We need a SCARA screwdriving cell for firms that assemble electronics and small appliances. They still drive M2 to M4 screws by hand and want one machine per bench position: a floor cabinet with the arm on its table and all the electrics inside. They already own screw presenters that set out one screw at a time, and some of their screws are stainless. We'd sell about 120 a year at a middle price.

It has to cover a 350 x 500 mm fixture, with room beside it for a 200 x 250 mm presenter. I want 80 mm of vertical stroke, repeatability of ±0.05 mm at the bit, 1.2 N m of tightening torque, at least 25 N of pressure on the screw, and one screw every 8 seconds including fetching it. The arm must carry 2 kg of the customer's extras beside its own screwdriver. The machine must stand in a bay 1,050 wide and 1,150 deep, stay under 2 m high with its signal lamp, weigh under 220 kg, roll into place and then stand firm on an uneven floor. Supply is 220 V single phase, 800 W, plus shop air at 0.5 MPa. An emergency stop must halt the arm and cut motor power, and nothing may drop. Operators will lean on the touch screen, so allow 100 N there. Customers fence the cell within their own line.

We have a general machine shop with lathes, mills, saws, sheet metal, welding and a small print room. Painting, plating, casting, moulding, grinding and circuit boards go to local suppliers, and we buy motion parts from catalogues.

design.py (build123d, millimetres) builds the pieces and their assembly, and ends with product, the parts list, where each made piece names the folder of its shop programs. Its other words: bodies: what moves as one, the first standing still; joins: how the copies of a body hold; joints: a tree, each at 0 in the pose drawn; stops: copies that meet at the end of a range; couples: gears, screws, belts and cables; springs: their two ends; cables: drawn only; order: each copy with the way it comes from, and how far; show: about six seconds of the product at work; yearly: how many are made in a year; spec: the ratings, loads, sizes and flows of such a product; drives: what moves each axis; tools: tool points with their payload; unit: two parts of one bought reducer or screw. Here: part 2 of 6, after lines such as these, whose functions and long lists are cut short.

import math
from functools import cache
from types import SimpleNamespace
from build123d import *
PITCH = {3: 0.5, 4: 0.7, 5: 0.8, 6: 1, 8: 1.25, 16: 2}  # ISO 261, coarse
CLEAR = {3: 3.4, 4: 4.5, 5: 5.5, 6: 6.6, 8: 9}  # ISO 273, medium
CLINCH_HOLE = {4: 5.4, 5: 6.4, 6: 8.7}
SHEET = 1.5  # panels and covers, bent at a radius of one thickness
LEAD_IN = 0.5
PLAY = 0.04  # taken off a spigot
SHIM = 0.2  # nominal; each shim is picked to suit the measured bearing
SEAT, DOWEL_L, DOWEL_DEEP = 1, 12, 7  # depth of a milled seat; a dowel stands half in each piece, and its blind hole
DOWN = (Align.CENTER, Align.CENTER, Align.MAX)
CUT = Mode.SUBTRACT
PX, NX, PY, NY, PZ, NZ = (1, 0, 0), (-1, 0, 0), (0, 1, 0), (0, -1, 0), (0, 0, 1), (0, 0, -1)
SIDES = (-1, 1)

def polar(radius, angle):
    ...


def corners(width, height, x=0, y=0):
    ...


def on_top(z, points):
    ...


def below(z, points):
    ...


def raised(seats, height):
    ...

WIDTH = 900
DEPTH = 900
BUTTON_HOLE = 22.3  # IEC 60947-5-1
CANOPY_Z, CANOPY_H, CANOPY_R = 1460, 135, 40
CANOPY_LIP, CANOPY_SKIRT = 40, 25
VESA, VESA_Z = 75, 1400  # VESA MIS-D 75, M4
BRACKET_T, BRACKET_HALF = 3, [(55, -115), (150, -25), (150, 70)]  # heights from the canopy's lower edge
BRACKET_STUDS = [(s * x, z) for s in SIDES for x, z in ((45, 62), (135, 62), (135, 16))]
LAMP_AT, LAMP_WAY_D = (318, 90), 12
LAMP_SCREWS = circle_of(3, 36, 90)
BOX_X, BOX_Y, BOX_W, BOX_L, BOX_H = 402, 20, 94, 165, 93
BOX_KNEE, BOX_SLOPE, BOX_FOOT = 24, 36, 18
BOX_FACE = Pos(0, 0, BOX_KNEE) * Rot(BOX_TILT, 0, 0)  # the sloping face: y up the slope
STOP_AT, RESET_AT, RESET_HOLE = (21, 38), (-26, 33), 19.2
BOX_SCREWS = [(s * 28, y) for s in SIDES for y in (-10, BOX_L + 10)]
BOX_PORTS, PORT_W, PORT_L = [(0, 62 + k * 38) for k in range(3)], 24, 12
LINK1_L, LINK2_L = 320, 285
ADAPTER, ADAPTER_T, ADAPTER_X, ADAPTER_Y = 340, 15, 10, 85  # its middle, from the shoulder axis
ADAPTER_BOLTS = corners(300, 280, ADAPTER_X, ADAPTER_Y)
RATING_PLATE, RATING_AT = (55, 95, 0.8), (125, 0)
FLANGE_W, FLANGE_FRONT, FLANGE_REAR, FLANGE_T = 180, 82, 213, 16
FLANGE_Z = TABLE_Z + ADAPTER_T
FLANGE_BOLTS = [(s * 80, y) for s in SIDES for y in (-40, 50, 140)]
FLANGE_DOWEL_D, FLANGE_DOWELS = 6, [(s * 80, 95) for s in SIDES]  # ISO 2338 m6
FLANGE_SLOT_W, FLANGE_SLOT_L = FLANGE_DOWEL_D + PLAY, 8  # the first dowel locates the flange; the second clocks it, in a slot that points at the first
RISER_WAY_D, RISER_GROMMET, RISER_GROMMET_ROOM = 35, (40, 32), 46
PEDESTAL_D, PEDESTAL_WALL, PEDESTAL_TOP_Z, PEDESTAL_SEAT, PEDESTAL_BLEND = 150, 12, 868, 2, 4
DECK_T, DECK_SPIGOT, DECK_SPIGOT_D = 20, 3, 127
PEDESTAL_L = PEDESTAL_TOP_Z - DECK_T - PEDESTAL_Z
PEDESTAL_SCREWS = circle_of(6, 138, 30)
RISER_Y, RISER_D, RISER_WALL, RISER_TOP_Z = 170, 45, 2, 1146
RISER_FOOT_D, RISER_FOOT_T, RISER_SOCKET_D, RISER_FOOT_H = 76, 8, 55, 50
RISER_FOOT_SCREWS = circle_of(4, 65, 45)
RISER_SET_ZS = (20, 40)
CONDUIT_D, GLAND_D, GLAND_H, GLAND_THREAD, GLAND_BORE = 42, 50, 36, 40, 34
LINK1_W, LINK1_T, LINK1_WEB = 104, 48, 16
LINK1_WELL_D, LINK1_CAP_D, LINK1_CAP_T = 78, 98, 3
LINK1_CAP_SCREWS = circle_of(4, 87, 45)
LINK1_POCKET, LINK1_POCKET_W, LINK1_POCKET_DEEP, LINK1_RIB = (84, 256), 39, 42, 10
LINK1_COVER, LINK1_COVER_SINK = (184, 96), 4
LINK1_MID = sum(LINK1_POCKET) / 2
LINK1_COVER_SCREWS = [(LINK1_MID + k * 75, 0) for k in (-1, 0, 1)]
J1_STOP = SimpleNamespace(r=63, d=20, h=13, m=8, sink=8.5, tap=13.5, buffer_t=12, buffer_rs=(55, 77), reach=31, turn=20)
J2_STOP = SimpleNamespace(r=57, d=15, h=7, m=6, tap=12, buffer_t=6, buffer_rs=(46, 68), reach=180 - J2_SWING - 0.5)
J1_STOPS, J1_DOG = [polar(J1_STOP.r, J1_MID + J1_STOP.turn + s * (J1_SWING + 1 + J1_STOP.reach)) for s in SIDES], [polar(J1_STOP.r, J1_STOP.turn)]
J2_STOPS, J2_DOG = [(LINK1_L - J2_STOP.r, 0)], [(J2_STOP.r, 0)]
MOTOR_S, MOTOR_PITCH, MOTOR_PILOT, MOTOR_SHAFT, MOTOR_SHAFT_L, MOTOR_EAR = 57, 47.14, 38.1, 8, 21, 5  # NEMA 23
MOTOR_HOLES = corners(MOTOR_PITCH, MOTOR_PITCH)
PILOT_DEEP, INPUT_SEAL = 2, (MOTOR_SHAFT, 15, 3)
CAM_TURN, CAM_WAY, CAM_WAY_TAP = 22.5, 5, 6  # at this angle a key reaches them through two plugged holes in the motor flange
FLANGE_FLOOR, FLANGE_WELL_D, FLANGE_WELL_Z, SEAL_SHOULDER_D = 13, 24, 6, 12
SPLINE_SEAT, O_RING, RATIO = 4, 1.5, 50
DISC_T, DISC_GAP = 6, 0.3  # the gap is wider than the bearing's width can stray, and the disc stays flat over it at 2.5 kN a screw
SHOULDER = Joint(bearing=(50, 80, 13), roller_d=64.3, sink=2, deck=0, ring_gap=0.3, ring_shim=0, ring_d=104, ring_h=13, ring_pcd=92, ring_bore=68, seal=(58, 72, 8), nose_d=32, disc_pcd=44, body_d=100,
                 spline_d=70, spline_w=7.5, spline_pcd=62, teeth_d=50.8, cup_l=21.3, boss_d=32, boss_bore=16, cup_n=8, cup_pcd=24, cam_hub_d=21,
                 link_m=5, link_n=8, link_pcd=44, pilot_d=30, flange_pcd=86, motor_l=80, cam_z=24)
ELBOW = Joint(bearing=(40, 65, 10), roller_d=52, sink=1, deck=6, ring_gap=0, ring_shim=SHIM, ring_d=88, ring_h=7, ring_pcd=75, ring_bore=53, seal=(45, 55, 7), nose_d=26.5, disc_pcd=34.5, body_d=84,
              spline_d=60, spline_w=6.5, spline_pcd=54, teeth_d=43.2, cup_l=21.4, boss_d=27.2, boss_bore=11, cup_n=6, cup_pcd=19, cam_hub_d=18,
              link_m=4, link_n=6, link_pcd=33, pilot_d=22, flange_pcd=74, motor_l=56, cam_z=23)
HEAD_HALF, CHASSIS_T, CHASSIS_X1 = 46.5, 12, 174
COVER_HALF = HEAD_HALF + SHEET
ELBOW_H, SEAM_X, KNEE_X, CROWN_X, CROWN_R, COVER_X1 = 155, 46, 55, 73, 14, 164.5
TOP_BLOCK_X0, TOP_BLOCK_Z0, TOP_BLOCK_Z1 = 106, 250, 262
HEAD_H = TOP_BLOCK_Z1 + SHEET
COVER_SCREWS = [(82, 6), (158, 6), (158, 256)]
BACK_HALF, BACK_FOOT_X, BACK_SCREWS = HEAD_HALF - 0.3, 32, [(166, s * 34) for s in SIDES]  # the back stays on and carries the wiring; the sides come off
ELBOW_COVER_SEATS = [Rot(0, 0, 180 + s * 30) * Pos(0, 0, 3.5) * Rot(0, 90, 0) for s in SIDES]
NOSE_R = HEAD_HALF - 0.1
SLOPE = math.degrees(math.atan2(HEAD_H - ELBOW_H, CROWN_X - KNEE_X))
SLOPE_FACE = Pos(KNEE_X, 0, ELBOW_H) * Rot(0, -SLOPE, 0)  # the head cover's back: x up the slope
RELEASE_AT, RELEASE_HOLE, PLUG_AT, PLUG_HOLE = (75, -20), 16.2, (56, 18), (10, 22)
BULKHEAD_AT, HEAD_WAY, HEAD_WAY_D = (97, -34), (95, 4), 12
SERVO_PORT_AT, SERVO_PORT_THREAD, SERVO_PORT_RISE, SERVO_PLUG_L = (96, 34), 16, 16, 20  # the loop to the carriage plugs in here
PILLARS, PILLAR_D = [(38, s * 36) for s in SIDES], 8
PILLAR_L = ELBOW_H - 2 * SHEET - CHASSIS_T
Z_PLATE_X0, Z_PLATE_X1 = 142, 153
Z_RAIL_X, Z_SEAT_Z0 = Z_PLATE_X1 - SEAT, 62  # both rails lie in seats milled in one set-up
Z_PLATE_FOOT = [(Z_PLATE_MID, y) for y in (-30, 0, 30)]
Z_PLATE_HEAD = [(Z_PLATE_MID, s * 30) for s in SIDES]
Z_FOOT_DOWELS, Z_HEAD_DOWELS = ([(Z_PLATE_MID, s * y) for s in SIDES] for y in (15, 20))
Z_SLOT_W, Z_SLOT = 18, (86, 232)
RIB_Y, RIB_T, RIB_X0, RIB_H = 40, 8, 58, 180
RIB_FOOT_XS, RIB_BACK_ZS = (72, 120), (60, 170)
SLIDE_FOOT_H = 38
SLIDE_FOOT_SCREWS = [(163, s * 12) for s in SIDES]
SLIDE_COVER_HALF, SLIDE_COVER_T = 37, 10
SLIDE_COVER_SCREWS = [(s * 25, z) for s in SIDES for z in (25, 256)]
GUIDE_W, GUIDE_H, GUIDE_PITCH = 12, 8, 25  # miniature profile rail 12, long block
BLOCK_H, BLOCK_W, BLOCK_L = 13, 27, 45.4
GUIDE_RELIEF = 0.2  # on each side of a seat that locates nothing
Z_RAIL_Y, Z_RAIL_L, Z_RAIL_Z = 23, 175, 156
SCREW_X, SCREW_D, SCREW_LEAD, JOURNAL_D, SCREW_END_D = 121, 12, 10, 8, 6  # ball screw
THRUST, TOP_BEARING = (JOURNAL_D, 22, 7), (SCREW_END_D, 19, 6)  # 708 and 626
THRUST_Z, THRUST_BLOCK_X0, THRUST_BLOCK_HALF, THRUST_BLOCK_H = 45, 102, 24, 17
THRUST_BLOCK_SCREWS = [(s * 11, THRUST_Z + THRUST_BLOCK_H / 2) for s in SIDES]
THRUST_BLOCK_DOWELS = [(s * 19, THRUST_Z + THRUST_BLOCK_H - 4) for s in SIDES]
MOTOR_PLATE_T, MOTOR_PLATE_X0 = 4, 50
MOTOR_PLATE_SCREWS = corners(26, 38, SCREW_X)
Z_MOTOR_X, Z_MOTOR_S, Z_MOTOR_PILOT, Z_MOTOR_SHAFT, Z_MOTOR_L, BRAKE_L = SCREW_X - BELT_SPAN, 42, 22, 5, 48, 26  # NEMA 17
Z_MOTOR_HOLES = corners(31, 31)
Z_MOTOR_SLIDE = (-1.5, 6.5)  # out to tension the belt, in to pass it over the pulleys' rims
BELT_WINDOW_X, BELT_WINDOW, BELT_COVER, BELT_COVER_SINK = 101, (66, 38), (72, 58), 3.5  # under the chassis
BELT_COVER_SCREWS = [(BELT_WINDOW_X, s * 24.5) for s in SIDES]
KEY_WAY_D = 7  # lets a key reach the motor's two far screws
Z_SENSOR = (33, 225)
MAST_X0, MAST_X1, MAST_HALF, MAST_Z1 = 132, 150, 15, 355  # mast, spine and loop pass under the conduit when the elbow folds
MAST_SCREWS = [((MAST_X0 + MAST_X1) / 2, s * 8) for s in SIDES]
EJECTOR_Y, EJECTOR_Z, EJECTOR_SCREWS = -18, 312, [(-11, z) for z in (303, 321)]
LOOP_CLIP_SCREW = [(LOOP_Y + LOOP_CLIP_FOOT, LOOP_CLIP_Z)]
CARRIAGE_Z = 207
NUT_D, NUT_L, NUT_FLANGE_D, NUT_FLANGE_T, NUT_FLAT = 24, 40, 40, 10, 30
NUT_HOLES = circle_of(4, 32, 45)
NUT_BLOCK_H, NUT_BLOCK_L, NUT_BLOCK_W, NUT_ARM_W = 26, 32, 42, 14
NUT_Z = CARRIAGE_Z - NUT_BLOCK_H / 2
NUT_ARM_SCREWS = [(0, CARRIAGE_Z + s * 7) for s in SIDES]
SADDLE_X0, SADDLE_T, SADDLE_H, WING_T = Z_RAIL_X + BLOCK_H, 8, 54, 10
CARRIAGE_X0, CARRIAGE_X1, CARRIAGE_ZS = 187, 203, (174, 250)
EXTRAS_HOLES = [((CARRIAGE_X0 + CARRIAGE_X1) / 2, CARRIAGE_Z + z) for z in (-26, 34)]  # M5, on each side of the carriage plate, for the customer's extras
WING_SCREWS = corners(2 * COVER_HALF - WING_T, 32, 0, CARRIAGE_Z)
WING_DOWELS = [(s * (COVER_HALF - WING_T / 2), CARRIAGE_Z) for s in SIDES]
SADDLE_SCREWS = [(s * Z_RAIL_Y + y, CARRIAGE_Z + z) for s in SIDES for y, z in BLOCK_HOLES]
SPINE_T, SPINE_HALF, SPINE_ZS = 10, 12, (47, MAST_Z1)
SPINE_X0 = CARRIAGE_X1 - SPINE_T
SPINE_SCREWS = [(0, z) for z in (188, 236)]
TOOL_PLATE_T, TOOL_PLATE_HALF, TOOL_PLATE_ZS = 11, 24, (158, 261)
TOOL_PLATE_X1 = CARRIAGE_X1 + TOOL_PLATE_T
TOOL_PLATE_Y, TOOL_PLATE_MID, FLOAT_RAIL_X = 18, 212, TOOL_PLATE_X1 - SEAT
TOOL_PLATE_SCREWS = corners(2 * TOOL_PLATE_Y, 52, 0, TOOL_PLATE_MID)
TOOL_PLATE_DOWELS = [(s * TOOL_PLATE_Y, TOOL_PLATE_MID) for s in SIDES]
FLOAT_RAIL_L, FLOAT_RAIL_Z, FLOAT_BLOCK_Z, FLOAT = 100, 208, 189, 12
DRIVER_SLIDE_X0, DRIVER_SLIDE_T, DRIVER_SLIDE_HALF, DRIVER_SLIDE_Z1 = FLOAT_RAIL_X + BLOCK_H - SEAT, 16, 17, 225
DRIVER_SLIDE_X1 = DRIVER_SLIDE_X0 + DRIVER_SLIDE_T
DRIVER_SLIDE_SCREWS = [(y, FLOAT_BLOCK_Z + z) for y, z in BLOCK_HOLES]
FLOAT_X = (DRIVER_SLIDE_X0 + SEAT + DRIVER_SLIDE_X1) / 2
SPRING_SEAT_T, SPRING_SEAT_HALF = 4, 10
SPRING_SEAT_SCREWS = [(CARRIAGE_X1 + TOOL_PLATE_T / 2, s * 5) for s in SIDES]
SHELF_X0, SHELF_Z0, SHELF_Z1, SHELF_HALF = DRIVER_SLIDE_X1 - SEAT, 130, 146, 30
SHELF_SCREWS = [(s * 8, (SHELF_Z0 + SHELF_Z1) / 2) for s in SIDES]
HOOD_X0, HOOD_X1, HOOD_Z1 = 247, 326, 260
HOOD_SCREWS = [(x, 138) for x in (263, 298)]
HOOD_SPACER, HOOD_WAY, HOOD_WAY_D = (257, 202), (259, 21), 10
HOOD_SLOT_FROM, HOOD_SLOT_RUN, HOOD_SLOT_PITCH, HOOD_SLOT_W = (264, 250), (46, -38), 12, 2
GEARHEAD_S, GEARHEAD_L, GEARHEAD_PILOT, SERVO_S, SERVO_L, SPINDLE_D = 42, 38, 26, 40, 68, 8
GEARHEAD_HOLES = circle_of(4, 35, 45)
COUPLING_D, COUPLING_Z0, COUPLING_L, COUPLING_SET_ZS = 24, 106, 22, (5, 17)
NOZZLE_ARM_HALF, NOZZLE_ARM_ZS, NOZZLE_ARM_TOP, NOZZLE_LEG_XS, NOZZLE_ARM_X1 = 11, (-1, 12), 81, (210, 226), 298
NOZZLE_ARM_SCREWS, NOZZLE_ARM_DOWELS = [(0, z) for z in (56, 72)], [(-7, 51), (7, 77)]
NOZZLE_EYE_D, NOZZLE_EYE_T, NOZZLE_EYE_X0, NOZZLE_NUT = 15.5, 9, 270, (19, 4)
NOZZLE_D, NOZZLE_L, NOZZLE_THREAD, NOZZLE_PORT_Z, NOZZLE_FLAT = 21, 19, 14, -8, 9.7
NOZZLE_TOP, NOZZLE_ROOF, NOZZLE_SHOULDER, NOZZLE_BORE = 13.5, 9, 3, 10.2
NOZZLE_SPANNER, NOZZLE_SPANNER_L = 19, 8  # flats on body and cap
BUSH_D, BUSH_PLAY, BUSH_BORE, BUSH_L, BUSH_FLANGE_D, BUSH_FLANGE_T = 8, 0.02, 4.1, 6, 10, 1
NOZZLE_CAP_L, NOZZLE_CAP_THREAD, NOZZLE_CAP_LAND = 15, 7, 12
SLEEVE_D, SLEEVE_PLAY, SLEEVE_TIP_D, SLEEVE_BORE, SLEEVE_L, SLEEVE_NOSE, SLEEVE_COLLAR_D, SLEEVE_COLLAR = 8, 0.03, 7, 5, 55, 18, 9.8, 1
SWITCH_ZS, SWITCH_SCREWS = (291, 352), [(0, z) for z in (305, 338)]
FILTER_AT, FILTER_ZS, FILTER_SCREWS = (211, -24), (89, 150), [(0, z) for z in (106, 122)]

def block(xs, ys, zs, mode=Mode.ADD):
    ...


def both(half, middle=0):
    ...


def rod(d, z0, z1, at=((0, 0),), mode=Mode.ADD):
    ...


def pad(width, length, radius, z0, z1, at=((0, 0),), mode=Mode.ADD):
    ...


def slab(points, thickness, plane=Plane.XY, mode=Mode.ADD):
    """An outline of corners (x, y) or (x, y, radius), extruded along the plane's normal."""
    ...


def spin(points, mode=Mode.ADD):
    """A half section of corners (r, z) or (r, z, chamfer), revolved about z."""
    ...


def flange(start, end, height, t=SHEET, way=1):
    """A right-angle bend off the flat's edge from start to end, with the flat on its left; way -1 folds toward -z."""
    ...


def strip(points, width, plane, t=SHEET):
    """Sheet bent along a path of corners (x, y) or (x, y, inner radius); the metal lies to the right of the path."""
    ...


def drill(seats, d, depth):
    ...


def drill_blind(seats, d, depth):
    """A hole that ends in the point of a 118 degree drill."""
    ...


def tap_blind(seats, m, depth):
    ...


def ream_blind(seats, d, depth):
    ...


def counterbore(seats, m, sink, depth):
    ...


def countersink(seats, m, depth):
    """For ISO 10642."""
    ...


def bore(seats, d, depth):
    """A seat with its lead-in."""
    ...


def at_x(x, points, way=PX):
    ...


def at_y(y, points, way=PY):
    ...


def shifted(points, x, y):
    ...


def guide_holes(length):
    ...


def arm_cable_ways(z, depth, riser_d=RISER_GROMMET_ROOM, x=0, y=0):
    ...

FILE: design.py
def make_canopy_roof():
    """Open underneath; origin at the middle of its lower front edge."""
    with BuildPart() as roof:
        strip([(CANOPY_LIP, 0), (0, 0), (0, CANOPY_H, CANOPY_R - SHEET), (DEPTH, CANOPY_H), (DEPTH, CANOPY_H - CANOPY_SKIRT)], WIDTH, Plane.YZ)
        drill(at_y(SHEET, BRACKET_STUDS), CLEAR[5], SHEET)
        drill(on_top(CANOPY_H, shifted(LAMP_SCREWS, *LAMP_AT)), CLINCH_HOLE[4], SHEET)
        drill(on_top(CANOPY_H, [LAMP_AT]), LAMP_WAY_D, SHEET)
    return roof.part


VESA_HOLES = corners(VESA, VESA, 0, VESA_Z - CANOPY_Z)


def make_pc_bracket():
    """Lies between the canopy's front and the PC; y up."""
    with BuildPart() as bracket:
        slab([(x, y, 8) for x, y in BRACKET_HALF] + [(-x, y, 8) for x, y in reversed(BRACKET_HALF)], BRACKET_T)
        drill(on_top(BRACKET_T, VESA_HOLES), CLEAR[4], BRACKET_T)
        drill(on_top(BRACKET_T, BRACKET_STUDS), 5, BRACKET_T)
    return bracket.part


BOX_PROFILE = [(0, 0), (0, BOX_KNEE), (BOX_SLOPE, BOX_H), (BOX_L, BOX_H), (BOX_L, 0)]


def make_button_box():
    with BuildPart() as box:
        strip([(-BOX_FOOT, SHEET), (0, SHEET), *BOX_PROFILE[1:-1], (BOX_L, SHEET), (BOX_L + BOX_FOOT, SHEET)], BOX_W - 2 * SHEET, Plane.YZ)
        drill([BOX_FACE * Pos(*STOP_AT)], BUTTON_HOLE, SHEET)
        drill([BOX_FACE * Pos(*RESET_AT)], RESET_HOLE, SHEET)
        drill(on_top(SHEET, BOX_SCREWS), CLEAR[4], SHEET)
        pad(PORT_W, PORT_L, 1, BOX_H - SHEET, BOX_H, at=BOX_PORTS, mode=CUT)
        drill(on_top(BOX_H, [(x + s * 16, y) for x, y in BOX_PORTS for s in SIDES]), CLEAR[3], SHEET)
    return box.part


def make_button_box_side():
    with BuildPart() as side:
        slab([BOX_PROFILE[0], *[(*p, 2 * SHEET) for p in BOX_PROFILE[1:-1]], BOX_PROFILE[-1]], SHEET)
    return side.part


# ---- Base of the arm: made pieces; adapter plate, base flange and pedestal are about the shoulder axis


def make_adapter_plate():
    with BuildPart() as plate:
        pad(ADAPTER, ADAPTER, 3, 0, ADAPTER_T, at=[(ADAPTER_X, ADAPTER_Y)])
        arm_cable_ways(ADAPTER_T, ADAPTER_T)
        counterbore(on_top(ADAPTER_T, ADAPTER_BOLTS), 8, 8.5, ADAPTER_T)
        drill(on_top(ADAPTER_T, FLANGE_BOLTS), 8, ADAPTER_T)
        drill(on_top(ADAPTER_T, FLANGE_DOWELS), FLANGE_DOWEL_D, ADAPTER_T)
    return plate.part


def make_rating_plate():
    with BuildPart() as plate:
        pad(*RATING_PLATE[:2], 3, 0, RATING_PLATE[2])
    return plate.part


def make_base_flange():
    with BuildPart() as base:
        pad(FLANGE_W, FLANGE_FRONT + FLANGE_REAR, 6, 0, FLANGE_T, at=[(0, (FLANGE_REAR - FLANGE_FRONT) / 2)])
        bore(on_top(FLANGE_T, [(0, 0)]), PEDESTAL_D + 2 * PEDESTAL_BLEND, PEDESTAL_SEAT)
        drill(on_top(FLANGE_T, [(0, 0)]), PEDESTAL_D - 2 * PEDESTAL_WALL - 6, FLANGE_T)
        drill(on_top(FLANGE_T, [(0, RISER_Y)]), RISER_WAY_D, FLANGE_T)
        counterbore(below(0, PEDESTAL_SCREWS), 5, 6, FLANGE_T)
        drill(on_top(FLANGE_T, FLANGE_BOLTS), CLEAR[8], FLANGE_T)
        drill(on_top(FLANGE_T, FLANGE_DOWELS[:1]), FLANGE_DOWEL_D, FLANGE_T)
        with BuildSketch():
            with Locations(FLANGE_DOWELS[1]):
                SlotOverall(FLANGE_SLOT_L, FLANGE_SLOT_W)
        extrude(amount=FLANGE_T, mode=CUT)
        drill(on_top(FLANGE_T, shifted(RISER_FOOT_SCREWS, 0, RISER_Y)), 5, FLANGE_T)
    return base.part


def make_pedestal():
    outer, inner, seat = (PEDESTAL_D - PLAY) / 2, PEDESTAL_D / 2 - PEDESTAL_WALL, DECK_SPIGOT_D / 2
    foot, land = outer + PEDESTAL_BLEND, PEDESTAL_SEAT + LEAD_IN
    with BuildPart() as pedestal:
        spin([(inner, 0), (foot, 0, LEAD_IN), (foot, land + PEDESTAL_BLEND), (outer, land + PEDESTAL_BLEND), (outer, PEDESTAL_L), (seat, PEDESTAL_L, LEAD_IN), (seat, PEDESTAL_L - 5), (inner, PEDESTAL_L - 5.5)])
        with BuildSketch(Plane.XZ):  # the blend into the flange
            with Locations((foot, land + PEDESTAL_BLEND)):
                Circle(PEDESTAL_BLEND)
        revolve(axis=Axis.Z, mode=CUT)
        tap_blind(on_top(PEDESTAL_L, PEDESTAL_SCREWS) + below(0, PEDESTAL_SCREWS), 5, 13)
    return pedestal.part


def make_riser_foot():
    inner, socket = RISER_D / 2 + 0.1, RISER_SOCKET_D / 2
    with BuildPart() as foot:
        spin([(inner, 0), (RISER_FOOT_D / 2, 0, LEAD_IN), (RISER_FOOT_D / 2, RISER_FOOT_T, LEAD_IN), (socket, RISER_FOOT_T), (socket, RISER_FOOT_H, 1), (inner, RISER_FOOT_H, 1)])
        drill(on_top(RISER_FOOT_T, RISER_FOOT_SCREWS), CLEAR[5], RISER_FOOT_T)
        drill(at_x(socket, [(0, z) for z in RISER_SET_ZS]), 5, 8)
    return foot.part


def make_riser():
    with BuildPart() as riser:
        rod(RISER_D, 0, RISER_TOP_Z - FLANGE_Z - FLANGE_T)
        rod(RISER_D - 2 * RISER_WALL, 0, RISER_TOP_Z, mode=CUT)
    return riser.part


def stop_sleeve(stop):
    spin([(0, 0), (stop.d / 2, 0, 0.3), (stop.d / 2, stop.h, 0.3), (0, stop.h)])


def make_stop_sleeve():
    with BuildPart() as sleeve:
        stop_sleeve(J1_STOP)
        counterbore(on_top(J1_STOP.h, [(0, 0)]), J1_STOP.m, J1_STOP.sink, J1_STOP.h)
    return sleeve.part


def make_elbow_sleeve():
    with BuildPart() as sleeve:
        stop_sleeve(J2_STOP)
        countersink(on_top(J2_STOP.h, [(0, 0)]), J2_STOP.m, J2_STOP.h)
    return sleeve.part


def stop_buffer(stop):
    """About its joint's axis, round the sleeve on +x; each end is hollowed for the sleeve that strikes it."""
    half = stop.reach - math.degrees(0.4 * stop.d / stop.r)
    with BuildPart() as buffer:
        with BuildSketch():
            Circle(stop.buffer_rs[1])
            Circle(stop.buffer_rs[0], mode=CUT)
            Polygon((0, 0), polar(2 * stop.r, -half), polar(2 * stop.r, half), align=None, mode=Mode.INTERSECT)
            with Locations(*[polar(stop.r, s * stop.reach) for s in SIDES]):
                Circle(stop.d / 2, mode=CUT)
            with Locations((stop.r, 0)):
                Circle(stop.d / 2 + 0.1, mode=CUT)
        extrude(amount=stop.buffer_t)
    return buffer.part


def make_shoulder_buffer():
    return stop_buffer(J1_STOP)


def make_elbow_buffer():
    return stop_buffer(J2_STOP)


# ---- Joints: made pieces, in two sizes


def joint_housing(j, outside):
    """Seats the crossed roller bearing at one end and the circular spline, with its O-ring, at the other."""
    seat, cup, spline = j.bearing[1] / 2, j.teeth_d / 2 + 1.1, j.spline_d / 2
    spin([(seat, 0, LEAD_IN), (seat, j.bearing_z), (seat - 4, j.bearing_z), (seat - 4, j.cup_z - 1.5), (cup, j.cup_z - 1.5), (cup, j.spline_z),
          (spline, j.spline_z), (spline, j.end_z + 0.8 * O_RING, 0.3), (spline + 2, j.end_z + 0.8 * O_RING), (spline + 2, j.end_z), (j.body_d / 2, j.end_z, LEAD_IN), *outside])
    tap_blind(on_top(0, j.ring_screws), 4, 11)
    tap_blind(below(j.spline_z, j.spline_screws), 3, 8.5)
    tap_blind(below(j.end_z, j.flange_screws), 4, 12.5)


def make_shoulder_housing():
    """Its flange is the pedestal's top."""
    spigot, rim, low = (DECK_SPIGOT_D - PLAY) / 2, (PEDESTAL_D - PLAY) / 2, -DECK_T - DECK_SPIGOT
    with BuildPart() as housing:
        joint_housing(SHOULDER, [(SHOULDER.body_d / 2, low), (spigot, low, LEAD_IN), (spigot, -DECK_T), (rim, -DECK_T), (rim, 0, 1)])
        counterbore(on_top(0, PEDESTAL_SCREWS), 5, 5.5, DECK_T)
        tap_blind(on_top(0, J1_STOPS), J1_STOP.m, J1_STOP.tap)
    return housing.part


def make_elbow_housing():
    with BuildPart() as housing:
        joint_housing(ELBOW, [(ELBOW.body_d / 2, -8), ((ELBOW.body_d - PLAY) / 2, -7), ((ELBOW.body_d - PLAY) / 2, 0, LEAD_IN)])
    return housing.part


def clamp_ring(j):
    """Presses the bearing's outer ring home and holds the output seal. It stands clear of the housing, or is shimmed where it clamps the chassis too."""
    nose_z, under, top, spigot, seal = j.ring_shim - j.sink, j.deck + j.ring_gap, j.deck + j.ring_h, (j.bearing[1] - PLAY) / 2, j.seal[1] / 2
    with BuildPart() as ring:
        spin([(j.ring_bore / 2, nose_z), (spigot, nose_z, 0.3), (spigot, under), (j.ring_d / 2, under), (j.ring_d / 2, top, LEAD_IN),
              (seal, top, LEAD_IN), (seal, j.seal_z), (j.ring_bore / 2, j.seal_z)])
        countersink(on_top(top, j.ring_screws), 4, j.ring_h)
    return ring.part


def output_hub(j):
    """The flexspline is bolted straight to its nose: 8 and 6 M5 grip with 160 and 95 N m."""
    pilot, neck, journal, spigot = (j.pilot_d - PLAY) / 2, j.seal[0] / 2, (j.bearing[0] + 0.01) / 2, (j.boss_bore - PLAY) / 2
    end, nose_r = j.bearing_z + DISC_GAP, j.nose_d / 2
    with BuildPart() as hub:
        spin([(0, j.output + 3), (pilot, j.output + 3, LEAD_IN), (pilot, j.output), (neck, j.output, 0.8), (neck, -j.sink), (journal, -j.sink),
              (journal, end, LEAD_IN), (nose_r, end), (nose_r, j.cup_z, 0.3), (spigot, j.cup_z), (spigot, j.cup_z - 3, LEAD_IN), (0, j.cup_z - 3)])
        tap_blind(on_top(j.output, j.link_screws), j.link_m, 10)
        ream_blind(on_top(j.output, j.dowel), 4, 6)
        tap_blind(below(j.cup_z, j.cup_screws), 5, 10)
        tap_blind(below(end, j.disc_screws), 3, 8)
    return hub.part


def clamp_disc(j):
    """Lies round the hub's nose and bears on the bearing's inner ring alone, drawn up by screws of its own."""
    inner, outer = j.nose_d / 2 + 0.1, j.seal[0] / 2
    with BuildPart() as disc:
        spin([(inner, 0, 0.3), (outer, 0, 0.3), (outer, DISC_T, 0.3), (inner, DISC_T, 0.3)])
        countersink(below(0, j.disc_screws), 3, DISC_T)
    return disc.part


def motor_flange(j):
    """Centred on the circular spline; it centres the motor and seats the shaft's seal. z = 0 is the motor's face."""
    top, spline, pilot, well = j.end_z - j.motor_z, j.spline_d / 2, (MOTOR_PILOT + PLAY) / 2, FLANGE_WELL_D / 2
    seal, shoulder, seal_z = INPUT_SEAL[1] / 2, SEAL_SHOULDER_D / 2, PILOT_DEEP + INPUT_SEAL[2]
    with BuildPart() as plate:
        spin([(j.body_d / 2, 0, LEAD_IN), (j.body_d / 2, top, LEAD_IN), (spline, top, 0.3), (spline, FLANGE_FLOOR), (well, FLANGE_FLOOR, 0.3), (well, FLANGE_WELL_Z), (shoulder, FLANGE_WELL_Z),
              (shoulder, seal_z), (seal, seal_z), (seal, PILOT_DEEP, 0.3), (pilot, PILOT_DEEP), (pilot, 0, LEAD_IN)])
        drill(below(0, j.flange_screws), CLEAR[4], top)
        tap_blind(below(0, MOTOR_HOLES), 4, 8.1)
        drill(j.cam_ways, CAM_WAY, CAM_WAY_TAP)
        drill(j.cam_ways, CAM_WAY - PITCH[CAM_WAY], j.body_d / 2)
    return plate.part


def make_shoulder_ring():
    return clamp_ring(SHOULDER)


def make_elbow_ring():
    return clamp_ring(ELBOW)


def make_shoulder_hub():
    return output_hub(SHOULDER)


def make_elbow_hub():
    return output_hub(ELBOW)


def make_shoulder_disc():
    return clamp_disc(SHOULDER)


def make_elbow_disc():
    return clamp_disc(ELBOW)


def make_shoulder_motor_flange():
    return motor_flange(SHOULDER)


def make_elbow_motor_flange():
    return motor_flange(ELBOW)


# ---- First link: made pieces

HUB_SEATS = [(SHOULDER, Location()), (ELBOW, Pos(LINK1_L, 0, LINK1_T) * Rot(180, 0, 0))]  # the faces that bolt to the hubs, z into the link


def make_first_link():
    with BuildPart() as link:
        with BuildSketch():
            with Locations((LINK1_L / 2, 0)):
                SlotCenterToCenter(LINK1_L, LINK1_W)
        extrude(amount=LINK1_T)
        chamfer(link.edges().group_by(Axis.Z)[0] + link.edges().group_by(Axis.Z)[-1], 1)
        for j, seat in HUB_SEATS:  # each hub is bolted at the bottom of a capped well
            drill([seat * Pos(0, 0, LINK1_T)], LINK1_CAP_D + 0.4, LINK1_CAP_T)
            drill([seat * Pos(0, 0, LINK1_T)], LINK1_WELL_D, LINK1_T - LINK1_WEB)
            tap_blind([seat * s for s in on_top(LINK1_T - LINK1_CAP_T, LINK1_CAP_SCREWS)], 3, 6)
            bore([seat * Rot(180, 0, 0)], j.pilot_d, LINK1_WEB)
            drill([seat * s for s in below(0, j.link_screws)], CLEAR[j.link_m], LINK1_WEB)
            ream_blind([seat * s for s in below(0, j.dowel)], 4, 7)
        pad(LINK1_COVER[0] + 0.6, LINK1_COVER[1] + 0.6, 10, 0, LINK1_COVER_SINK, at=[(LINK1_MID, 0)], mode=CUT)
        pad(LINK1_POCKET[1] - LINK1_POCKET[0], LINK1_POCKET_W, 10, 0, LINK1_POCKET_DEEP, at=[(LINK1_MID, s * (LINK1_RIB + LINK1_POCKET_W) / 2) for s in SIDES], mode=CUT)
        tap_blind(below(LINK1_COVER_SINK, LINK1_COVER_SCREWS), 3, 7.5)
        tap_blind(below(0, J1_DOG), J1_STOP.m, J1_STOP.tap)
        tap_blind(on_top(LINK1_T, J2_STOPS), J2_STOP.m, J2_STOP.tap)
    return link.part


def make_link_cap():
    with BuildPart() as cap:
        rod(LINK1_CAP_D, -LINK1_CAP_T, 0)
        countersink(on_top(0, LINK1_CAP_SCREWS), 3, LINK1_CAP_T)
    return cap.part


def make_link_cover():
    with BuildPart() as cover:
        pad(*LINK1_COVER, 10, 0, SHEET)
        drill(on_top(SHEET, shifted(LINK1_COVER_SCREWS, -LINK1_MID, 0)), CLEAR[3], SHEET)
    return cover.part


# ---- Second link and Z slide: made pieces

RIB_FOOT = [(x, s * RIB_Y) for s in SIDES for x in RIB_FOOT_XS]
RIB_BACK = [(s * RIB_Y, z) for s in SIDES for z in RIB_BACK_ZS]
Z_RAIL_SCREWS = [(s * Z_RAIL_Y, Z_RAIL_Z + z) for s in SIDES for z in guide_holes(Z_RAIL_L)]
FLOAT_RAIL_SCREWS = [(0, FLOAT_RAIL_Z + z) for z in guide_holes(FLOAT_RAIL_L)]


def both_sides(half, points):
    return at_y(-half, points, NY) + at_y(half, points)


def nose(radius, x1, z0, z1, mode=Mode.ADD):
    """The second link's outline: round about the elbow, then straight."""
    with BuildSketch(Plane.XY.offset(z0)) as outline:
        with BuildLine():
            Polyline((0, -radius), (x1, -radius), (x1, radius), (0, radius))
            ThreePointArc((0, radius), (-radius, 0), (0, -radius))
        make_face()
    extrude(outline.sketch, amount=z1 - z0, dir=PZ, mode=mode)


def make_chassis():
    with BuildPart() as chassis:
        nose(NOSE_R, CHASSIS_X1, 0, CHASSIS_T)
        block((SEAM_X, CHASSIS_X1), both(HEAD_HALF), (0, CHASSIS_T))
        bore(on_top(CHASSIS_T, [(0, 0)]), ELBOW.body_d, CHASSIS_T - ELBOW.deck)
        drill(below(0, [(0, 0)]), ELBOW.bearing[1], ELBOW.deck)
        drill(below(0, ELBOW.ring_screws), CLEAR[4], ELBOW.deck)
        counterbore(below(0, Z_PLATE_FOOT), 5, 6, CHASSIS_T)
        counterbore(below(0, RIB_FOOT + PILLARS + SLIDE_FOOT_SCREWS), 4, 5, CHASSIS_T)
        drill(below(0, J2_DOG), J2_STOP.m, CHASSIS_T)
        drill(below(0, Z_FOOT_DOWELS), 4, CHASSIS_T)
        tap_blind(both_sides(HEAD_HALF, COVER_SCREWS[:2]) + raised(ELBOW_COVER_SEATS, NOSE_R), 3, 5.5)
        pad(*BELT_WINDOW, 8, 0, CHASSIS_T, at=[(BELT_WINDOW_X, 0)], mode=CUT)
        pad(BELT_COVER[0] + 0.6, BELT_COVER[1] + 0.6, 8, 0, BELT_COVER_SINK, at=[(BELT_WINDOW_X, 0)], mode=CUT)
        drill(below(0, BELT_COVER_SCREWS), 3, CHASSIS_T)
        drill(below(0, shifted(Z_MOTOR_HOLES[:2], Z_MOTOR_X, 0)), KEY_WAY_D, CHASSIS_T)
    return chassis.part


def make_belt_cover():
    with BuildPart() as cover:
        pad(*BELT_COVER, 8, 0, SHEET)
        drill(on_top(SHEET, shifted(BELT_COVER_SCREWS, -BELT_WINDOW_X, 0)), CLEAR[3], SHEET)
    return cover.part

def guide_seat(width, y=0, follows=False):
    """A rail or block is pushed against the -y shoulder; a rail that follows the saddle is clear of both."""
    y0, y1 = both((width + PLAY) / 2, y)
    return y0 - (GUIDE_RELIEF if follows else 0), y1 + GUIDE_RELIEF


def make_z_plate():
    t = Z_PLATE_X1 - Z_PLATE_X0
    with BuildPart() as plate:
        block((Z_PLATE_X0, Z_PLATE_X1), both(HEAD_HALF - 0.5), (CHASSIS_T, TOP_BLOCK_Z0))
        slab([(s * Z_SLOT_W / 2, z, 6) for s, z in ((-1, Z_SLOT[0]), (1, Z_SLOT[0]), (1, Z_SLOT[1]), (-1, Z_SLOT[1]))], t, Plane.YZ.offset(Z_PLATE_X0), CUT)
        for y0, y1 in (guide_seat(GUIDE_W, -Z_RAIL_Y, follows=True), guide_seat(GUIDE_W, Z_RAIL_Y)):
            slab([(y0, Z_SEAT_Z0, 5), (y1, Z_SEAT_Z0, 5), (y1, TOP_BLOCK_Z0), (y0, TOP_BLOCK_Z0)], SEAT, Plane.YZ.offset(Z_RAIL_X), CUT)
        drill(at_x(Z_RAIL_X, Z_RAIL_SCREWS), 3, t)
        drill(at_x(Z_PLATE_X1, THRUST_BLOCK_DOWELS), 4, t)
        drill(at_x(Z_PLATE_X1, [Z_SENSOR]), 5, t)
        counterbore(at_x(Z_PLATE_X1, THRUST_BLOCK_SCREWS), 5, 6.5, t)
        counterbore(at_x(Z_PLATE_X1, RIB_BACK), 4, 5, t)
        tap_blind(below(CHASSIS_T, Z_PLATE_FOOT), 5, 11)
        tap_blind(on_top(TOP_BLOCK_Z0, Z_PLATE_HEAD), 4, 10)
        drill_blind(below(CHASSIS_T, Z_FOOT_DOWELS) + on_top(TOP_BLOCK_Z0, Z_HEAD_DOWELS), 4, DOWEL_DEEP)
    return plate.part


def make_head_rib():
    with BuildPart() as rib:
        slab([(RIB_X0, CHASSIS_T), (Z_PLATE_X0, CHASSIS_T), (Z_PLATE_X0, RIB_H), (Z_PLATE_X0 - 14, RIB_H, 5), (RIB_X0, CHASSIS_T + 14, 5)], RIB_T, Plane.XZ.offset(-RIB_T / 2))
        slab([(86, 36, 7), (Z_PLATE_X0 - 16, 36, 7), (Z_PLATE_X0 - 16, 132, 7)], RIB_T, Plane.XZ.offset(-RIB_T / 2), CUT)
        tap_blind(below(CHASSIS_T, [(x, 0) for x in RIB_FOOT_XS]) + at_x(Z_PLATE_X0, [(0, z) for z in RIB_BACK_ZS]), 4, 10)
    return rib.part


def make_thrust_block():
    top = THRUST_Z + THRUST_BLOCK_H
    with BuildPart() as housing:
        block((THRUST_BLOCK_X0, Z_PLATE_X0), both(THRUST_BLOCK_HALF), (THRUST_Z, top))
        bore(below(THRUST_Z, [(SCREW_X, 0)]), THRUST[1], 2 * THRUST[2] + SHIM)
        drill(below(THRUST_Z, [(SCREW_X, 0)]), 18, THRUST_BLOCK_H)
        tap_blind(below(THRUST_Z, MOTOR_PLATE_SCREWS), 3, 7)
        tap_blind(at_x(Z_PLATE_X0, THRUST_BLOCK_SCREWS), 5, 8.5)
        drill_blind(at_x(Z_PLATE_X0, THRUST_BLOCK_DOWELS), 4, DOWEL_DEEP)
    return housing.part


def make_motor_plate():
    """Clamps the thrust bearings; the Z motor slides in its slots to tension the belt."""
    slide = Z_MOTOR_SLIDE[1] - Z_MOTOR_SLIDE[0]
    with BuildPart() as plate:
        with BuildSketch():
            with Locations(((MOTOR_PLATE_X0 + Z_PLATE_X0 - 1) / 2, 0)):
                RectangleRounded(Z_PLATE_X0 - 1 - MOTOR_PLATE_X0, 2 * THRUST_BLOCK_HALF + 2, 3)
            with Locations((Z_MOTOR_X + sum(Z_MOTOR_SLIDE) / 2, 0)):
                SlotCenterToCenter(slide, Z_MOTOR_PILOT + 0.4, mode=CUT)
                with Locations(*Z_MOTOR_HOLES):
                    SlotCenterToCenter(slide, CLEAR[3], mode=CUT)
        extrude(amount=-MOTOR_PLATE_T)
        drill(on_top(0, [(SCREW_X, 0)]), 18, MOTOR_PLATE_T)
        drill(on_top(0, MOTOR_PLATE_SCREWS), CLEAR[3], MOTOR_PLATE_T)
    return plate.part


def make_top_block():
    t = TOP_BLOCK_Z1 - TOP_BLOCK_Z0
    with BuildPart() as top:
        block((TOP_BLOCK_X0, CHASSIS_X1), both(HEAD_HALF), (TOP_BLOCK_Z0, TOP_BLOCK_Z1))
        bore(below(TOP_BLOCK_Z0, [(SCREW_X, 0)]), TOP_BEARING[1], TOP_BEARING[2] + 2)
        counterbore(on_top(TOP_BLOCK_Z1, Z_PLATE_HEAD) + below(TOP_BLOCK_Z0, MAST_SCREWS), 4, 5, t)
        drill(on_top(TOP_BLOCK_Z1, Z_HEAD_DOWELS), 4, t)
        drill(on_top(TOP_BLOCK_Z1, BACK_SCREWS), 3, t)
        tap_blind(both_sides(HEAD_HALF, COVER_SCREWS[2:]), 3, 5.5)
        tap_blind(at_x(CHASSIS_X1, SLIDE_COVER_SCREWS[1::2]), 4, 8)
    return top.part


def make_slide_foot():
    with BuildPart() as foot:
        block((Z_PLATE_X1 + 0.5, CHASSIS_X1), both(HEAD_HALF - 0.5), (CHASSIS_T, SLIDE_FOOT_H))
        tap_blind(below(CHASSIS_T, SLIDE_FOOT_SCREWS), 4, 10)
        tap_blind(at_x(CHASSIS_X1, SLIDE_COVER_SCREWS[::2]), 4, 8)
    return foot.part


def make_slide_cover():
    with BuildPart() as cover:
        block((CHASSIS_X1, CHASSIS_X1 + SLIDE_COVER_T), both(SLIDE_COVER_HALF), (0, HEAD_H))
        y, z0, z1 = SLIDE_COVER_HALF - 4, SLIDE_FOOT_H + 2, TOP_BLOCK_Z0 - 2
        slab([(-y, z0, 10), (y, z0, 10), (y, z1, 10), (-y, z1, 10)], SLIDE_COVER_T - 3, Plane.YZ.offset(CHASSIS_X1), CUT)
        counterbore(at_x(CHASSIS_X1 + SLIDE_COVER_T, SLIDE_COVER_SCREWS), 4, 5, SLIDE_COVER_T)
    return cover.part


def make_mast():
    with BuildPart() as mast:
        block((MAST_X0, MAST_X1), both(MAST_HALF), (TOP_BLOCK_Z1, MAST_Z1))
        tap_blind(below(TOP_BLOCK_Z1, MAST_SCREWS), 4, 10)
        tap_blind(at_x(MAST_X1, EJECTOR_SCREWS + LOOP_CLIP_SCREW), 3, 8)
    return mast.part


def make_pillar():
    with BuildPart() as pillar:
        spin([(0, 0), (PILLAR_D / 2, 0, 0.3), (PILLAR_D / 2, PILLAR_L, 0.3), (0, PILLAR_L)])
        tap_blind(below(0, [(0, 0)]) + on_top(PILLAR_L, [(0, 0)]), 4, 10)
    return pillar.part


def elbow_shell():
    with BuildPart() as shell:
        nose(COVER_HALF, SEAM_X - 0.3, 0, ELBOW_H - SHEET)
        nose(HEAD_HALF, SEAM_X, 0, ELBOW_H, CUT)
    return shell.part


def make_elbow_cover():
    """Open toward the head, so it slides off backward."""
    with BuildPart() as cover:
        add(elbow_shell())
        drill(raised(ELBOW_COVER_SEATS, COVER_HALF), CLEAR[3], 2 * SHEET)
    return cover.part


def make_elbow_cap():
    with BuildPart() as cap:
        nose(COVER_HALF, SEAM_X - 0.3, -SHEET, 0)
        block((0, KNEE_X - 2), both(BACK_HALF), (-SHEET, 0))  # tongue on the foot of the head cover's back
        drill(on_top(0, [(0, 0)]), GLAND_THREAD + 0.4, SHEET)
        drill(on_top(0, PILLARS), CLEAR[4], SHEET)
    return cap.part


def make_head_cover_side():
    with BuildPart() as side:
        slab([(SEAM_X, 0), (COVER_X1, 0), (COVER_X1, HEAD_H), (CROWN_X, HEAD_H, CROWN_R + SHEET), (KNEE_X, ELBOW_H), (SEAM_X, ELBOW_H)], SHEET)
        drill(on_top(SHEET, COVER_SCREWS), CLEAR[3], SHEET)
    return side.part


def make_head_cover_back():
    """Its foot lies on the pillars, and its top on the top block."""
    foot = ELBOW_H - SHEET
    with BuildPart() as back:
        strip([(BACK_FOOT_X, foot), (KNEE_X - SHEET / math.tan(math.radians(SLOPE)), foot), (CROWN_X, HEAD_H, CROWN_R), (CHASSIS_X1, HEAD_H)], 2 * BACK_HALF, Plane.XZ)
        drill(on_top(foot, PILLARS), CLEAR[4], SHEET)
        drill(on_top(HEAD_H, BACK_SCREWS), CLEAR[3], SHEET)
        pad(MAST_X1 - MAST_X0 + 1.4, 2 * MAST_HALF + 1.4, 1, TOP_BLOCK_Z1, HEAD_H, at=[((MAST_X0 + MAST_X1) / 2, 0)], mode=CUT)
        drill(on_top(HEAD_H, [HEAD_WAY]), HEAD_WAY_D, SHEET)
        drill(on_top(HEAD_H, [SERVO_PORT_AT]), SERVO_PORT_THREAD + 0.3, SHEET)
        drill(on_top(HEAD_H, [BULKHEAD_AT]), 12.3, SHEET)
        drill([SLOPE_FACE * Pos(*RELEASE_AT)], RELEASE_HOLE, SHEET)
        with Locations(SLOPE_FACE * Pos(*PLUG_AT)):
            Box(*PLUG_HOLE, SHEET, align=DOWN, mode=CUT)
        drill([SLOPE_FACE * Pos(PLUG_AT[0], PLUG_AT[1] + s * 16) for s in SIDES], CLEAR[3], SHEET)
    return back.part


# ---- Carriage and screwdriver: made pieces


def make_nut_housing():
    (x0, x1), y, arm = both(NUT_BLOCK_L / 2, SCREW_X), NUT_BLOCK_W / 2, NUT_ARM_W / 2
    with BuildPart() as housing:
        slab([(x0, -y, 3), (x1, -y, 3), (x1, -arm, 5), (SADDLE_X0, -arm), (SADDLE_X0, arm), (x1, arm, 5), (x1, y, 3), (x0, y, 3)], NUT_BLOCK_H, Plane.XY.offset(NUT_Z))
        bore(below(NUT_Z, [(SCREW_X, 0)]), NUT_D, NUT_BLOCK_H)
        tap_blind(below(NUT_Z, shifted(NUT_HOLES, SCREW_X, 0)) + at_x(SADDLE_X0, NUT_ARM_SCREWS), 4, 10)
    return housing.part


def make_saddle():
    """Rides on both blocks; its wings reach round the slide cover. Two ribs set the blocks parallel and hold the nut housing between them."""
    face, zs = SADDLE_X0 + SADDLE_T, both(SADDLE_H / 2, CARRIAGE_Z)
    with BuildPart() as saddle:
        block((SADDLE_X0, CARRIAGE_X0), both(COVER_HALF), zs)
        block((face, CARRIAGE_X0), both(COVER_HALF - WING_T), zs, CUT)
        for s in SIDES:
            block((SADDLE_X0 - SEAT, SADDLE_X0), (s * (NUT_ARM_W + PLAY) / 2, s * (Z_RAIL_Y - (BLOCK_W + PLAY) / 2)), zs)
        counterbore(at_x(face, SADDLE_SCREWS), 3, 3, SADDLE_T)
        counterbore(at_x(face, NUT_ARM_SCREWS), 4, 4.5, SADDLE_T)
        tap_blind(at_x(CARRIAGE_X0, WING_SCREWS), 4, 10)
        ream_blind(at_x(CARRIAGE_X0, WING_DOWELS), 5, DOWEL_DEEP)
    return saddle.part


def make_carriage_plate():
    t = CARRIAGE_X1 - CARRIAGE_X0
    with BuildPart() as plate:
        block((CARRIAGE_X0, CARRIAGE_X1), both(COVER_HALF), CARRIAGE_ZS)
        block((SPINE_X0, CARRIAGE_X1), both(SPINE_HALF + 0.05), CARRIAGE_ZS, CUT)
        counterbore(at_x(CARRIAGE_X1, WING_SCREWS), 4, 5, t)
        drill(at_x(CARRIAGE_X1, TOOL_PLATE_SCREWS + SPINE_SCREWS), 4, t)
        drill(at_x(CARRIAGE_X1, WING_DOWELS + TOOL_PLATE_DOWELS), 5, t)
        tap_blind(both_sides(COVER_HALF, EXTRAS_HOLES), 5, 10)
    return plate.part


def make_spine():
    """Carries the nozzle arm below and the vacuum switch above."""
    with BuildPart() as spine:
        block((SPINE_X0, CARRIAGE_X1), both(SPINE_HALF), SPINE_ZS)
        counterbore(at_x(CARRIAGE_X1, SPINE_SCREWS) + at_x(SPINE_X0, NOZZLE_ARM_SCREWS, NX), 4, 5, SPINE_T)
        counterbore(at_x(SPINE_X0, SWITCH_SCREWS, NX), 3, 4, SPINE_T)
        drill(at_x(CARRIAGE_X1, FILTER_SCREWS), 3, SPINE_T)
        drill(at_x(CARRIAGE_X1, NOZZLE_ARM_DOWELS), 4, SPINE_T)
    return spine.part


def make_tool_plate():
    with BuildPart() as plate:
        block((CARRIAGE_X1, TOOL_PLATE_X1), both(TOOL_PLATE_HALF), TOOL_PLATE_ZS)
        counterbore(at_x(TOOL_PLATE_X1, TOOL_PLATE_SCREWS), 4, 5, TOOL_PLATE_T)
        block((FLOAT_RAIL_X, TOOL_PLATE_X1), guide_seat(GUIDE_W), TOOL_PLATE_ZS, CUT)  # seat of the rail
        drill(at_x(FLOAT_RAIL_X, FLOAT_RAIL_SCREWS), 3, TOOL_PLATE_T)
        drill(at_x(TOOL_PLATE_X1, TOOL_PLATE_DOWELS), 5, TOOL_PLATE_T)
        tap_blind(on_top(TOOL_PLATE_ZS[1], SPRING_SEAT_SCREWS), 3, 7)
    return plate.part


def make_spring_seat():
    with BuildPart() as seat:
        pad(DRIVER_SLIDE_X1 - CARRIAGE_X1 - 0.5, 2 * SPRING_SEAT_HALF, 3, 0, SPRING_SEAT_T, at=[((CARRIAGE_X1 + DRIVER_SLIDE_X1 + 0.5) / 2, 0)])
        drill(on_top(SPRING_SEAT_T, SPRING_SEAT_SCREWS), CLEAR[3], SPRING_SEAT_T)
        drill(on_top(SPRING_SEAT_T, [(FLOAT_X, 0)]), 4.5, SPRING_SEAT_T)
    return seat.part


def make_driver_slide():
    with BuildPart() as slide:
        block((DRIVER_SLIDE_X0, DRIVER_SLIDE_X1), both(DRIVER_SLIDE_HALF), (SHELF_Z0, DRIVER_SLIDE_Z1))
        block((DRIVER_SLIDE_X0, DRIVER_SLIDE_X0 + SEAT), guide_seat(BLOCK_W), (SHELF_Z0, DRIVER_SLIDE_Z1), CUT)  # seat of the block
        block((SHELF_X0, DRIVER_SLIDE_X1), both(DRIVER_SLIDE_HALF), (SHELF_Z0, SHELF_Z1), CUT)  # its shoulder squares the shelf
        counterbore(at_x(DRIVER_SLIDE_X1, DRIVER_SLIDE_SCREWS), 3, 6, DRIVER_SLIDE_T)
        counterbore(at_x(DRIVER_SLIDE_X0 + SEAT, SHELF_SCREWS, NX), 4, 5, DRIVER_SLIDE_T)
        tap_blind(on_top(DRIVER_SLIDE_Z1, [(FLOAT_X, 0)]), 3, 8)
    return slide.part


def make_driver_shelf():
    t = SHELF_Z1 - SHELF_Z0
    with BuildPart() as shelf:
        x1 = HOOD_X1 - SHEET - 0.5
        slab([(SHELF_X0, -SHELF_HALF), (x1, -SHELF_HALF, 2), (x1, SHELF_HALF, 2), (SHELF_X0, SHELF_HALF)], t, Plane.XY.offset(SHELF_Z0))
        bore(on_top(SHELF_Z1, [(LINK2_L, 0)]), GEARHEAD_PILOT, t)
        counterbore(below(SHELF_Z0, shifted(GEARHEAD_HOLES, LINK2_L, 0)), 3, 6, t)
        tap_blind(at_x(SHELF_X0, SHELF_SCREWS, NX), 4, 12.5)
        tap_blind(both_sides(SHELF_HALF, HOOD_SCREWS), 3, 5.5)
    return shelf.part


def make_driver_cover():
    """The vented side, with the ends and the top folded off it; y up, z toward the viewer."""
    x0, x1, y1, deep = HOOD_X0 + 2 * SHEET, HOOD_X1 - 2 * SHEET, HOOD_Z1 - 2 * SHEET, 2 * SHELF_HALF + SHEET - 0.5
    with BuildPart() as cover:
        block((x0, x1), (SHELF_Z0, y1), (-SHEET, 0))
        flange((x1, SHELF_Z0), (x1, y1 - 0.5), deep, way=-1)
        flange((x1 - 0.5, y1), (x0 + 0.5, y1), deep, way=-1)
        flange((x0, y1 - 0.5), (x0, SHELF_Z1 + 1), deep, way=-1)
        with BuildSketch():
            for k in range(4):
                start = Vector(HOOD_SLOT_FROM) - Vector(0, k * HOOD_SLOT_PITCH)
                SlotCenterPoint(start + Vector(HOOD_SLOT_RUN) / 2, start, HOOD_SLOT_W)
        extrude(amount=-SHEET, mode=CUT)
        drill(on_top(0, HOOD_SCREWS + [HOOD_SPACER]), CLEAR[3], SHEET)
        way = -SHELF_HALF - SHEET - HOOD_WAY[1]  # a keyhole, open toward the lid: the plugged lead is laid in from the side
        drill(at_y(HOOD_Z1, [(HOOD_WAY[0], way)]), HOOD_WAY_D, SHEET)
        block(both(3.5, HOOD_WAY[0]), (HOOD_Z1 - SHEET, HOOD_Z1), (way, -deep), CUT)
    return cover.part


def make_driver_cover_back():
    """A lid; with it off, a hand reaches the motor's plug."""
    with BuildPart() as back:
        slab([(HOOD_X0, SHELF_Z0), (HOOD_X1, SHELF_Z0), (HOOD_X1, HOOD_Z1, 2), (HOOD_X0, HOOD_Z1, 2)], SHEET)
        drill(on_top(SHEET, HOOD_SCREWS + [HOOD_SPACER]), CLEAR[3], SHEET)
    return back.part


def make_coupling():
    inner, outer = SPINDLE_D / 2 + 0.01, COUPLING_D / 2
    with BuildPart() as coupling:
        spin([(inner, 0, LEAD_IN), (outer, 0, 1), (outer, COUPLING_L, 1), (inner, COUPLING_L, LEAD_IN)])
        drill(at_y(outer, [(0, z) for z in COUPLING_SET_ZS]), 4, outer)
    return coupling.part


def make_nozzle_arm():
    (z0, z1), (x0, x1), top, eye = NOZZLE_ARM_ZS, NOZZLE_LEG_XS, NOZZLE_ARM_TOP, NOZZLE_ARM_ZS[0] + NOZZLE_EYE_T
    with BuildPart() as arm:
        slab([(CARRIAGE_X1, top), (CARRIAGE_X1, SPINE_ZS[0]), (x0, SPINE_ZS[0], 5), (x0, z0, 27), (NOZZLE_ARM_X1, z0, 2), (NOZZLE_ARM_X1, eye, 2), (NOZZLE_EYE_X0, eye, 5),
              (NOZZLE_EYE_X0 - (z1 - eye), z1, 2), (x1, z1, 14), (x1, top, 2)], 2 * NOZZLE_ARM_HALF, Plane.XZ.offset(-NOZZLE_ARM_HALF))
        drill(below(z0, [(LINK2_L, 0)]), NOZZLE_EYE_D, NOZZLE_EYE_T)
        tap_blind(at_x(CARRIAGE_X1, NOZZLE_ARM_SCREWS, NX), 4, 10)
        drill_blind(at_x(CARRIAGE_X1, NOZZLE_ARM_DOWELS, NX), 4, DOWEL_DEEP)
    return arm.part


def spanner_flats():
    for s in SIDES:
        block(both(NOZZLE_D), (s * NOZZLE_SPANNER / 2, s * NOZZLE_D), (-NOZZLE_SPANNER_L, 0), CUT)


def make_nozzle_body():
    """Vacuum chamber; its threaded spigot holds the sleeve's spring and the bit's bush."""
    thread, chamber, inner, relief = NOZZLE_THREAD / 2, NOZZLE_THREAD / 2 - 0.5, NOZZLE_BORE / 2, NOZZLE_CAP_THREAD + 1 - NOZZLE_L
    with BuildPart() as body:
        spin([(BUSH_D / 2, NOZZLE_TOP, 0.3), (thread, NOZZLE_TOP, LEAD_IN), (thread, 0), (NOZZLE_D / 2, 0, LEAD_IN), (NOZZLE_D / 2, -NOZZLE_L, LEAD_IN), (thread, -NOZZLE_L),
              (thread, relief), (chamber, relief), (chamber, -NOZZLE_SHOULDER), (inner, -NOZZLE_SHOULDER), (inner, NOZZLE_ROOF), (BUSH_D / 2, NOZZLE_ROOF)])
        block((-NOZZLE_D, -NOZZLE_FLAT), both(NOZZLE_D), (-NOZZLE_L, 0), CUT)  # seat of the fitting
        drill(at_x(-NOZZLE_FLAT, [(0, NOZZLE_PORT_Z)], NX), 5, NOZZLE_FLAT)
        spanner_flats()
    return body.part


def make_bit_bush():
    """z = 0 is the flange's underside."""
    inner, outer, rim = BUSH_BORE / 2, (BUSH_D - BUSH_PLAY) / 2, BUSH_FLANGE_D / 2
    with BuildPart() as bush:
        spin([(inner, 0), (rim, 0), (rim, BUSH_FLANGE_T), (outer, BUSH_FLANGE_T), (outer, BUSH_L, LEAD_IN), (inner, BUSH_L, 0.3)])
    return bush.part


def make_nozzle_cap():
    """Guides the sleeve in a reamed land of one and a half diameters; z = 0 meets the nozzle body."""
    thread, inner, floor = NOZZLE_THREAD / 2, NOZZLE_BORE / 2, NOZZLE_CAP_LAND - NOZZLE_CAP_L
    with BuildPart() as cap:
        spin([(inner, NOZZLE_CAP_THREAD), (thread, NOZZLE_CAP_THREAD, 0.6), (thread, 2), (thread - 0.7, 2), (thread - 0.7, 0), (NOZZLE_D / 2, 0, LEAD_IN),
              (NOZZLE_D / 2, -NOZZLE_CAP_L, 1), (SLEEVE_D / 2, -NOZZLE_CAP_L), (SLEEVE_D / 2, floor), (inner, floor)])
        spanner_flats()
    return cap.part
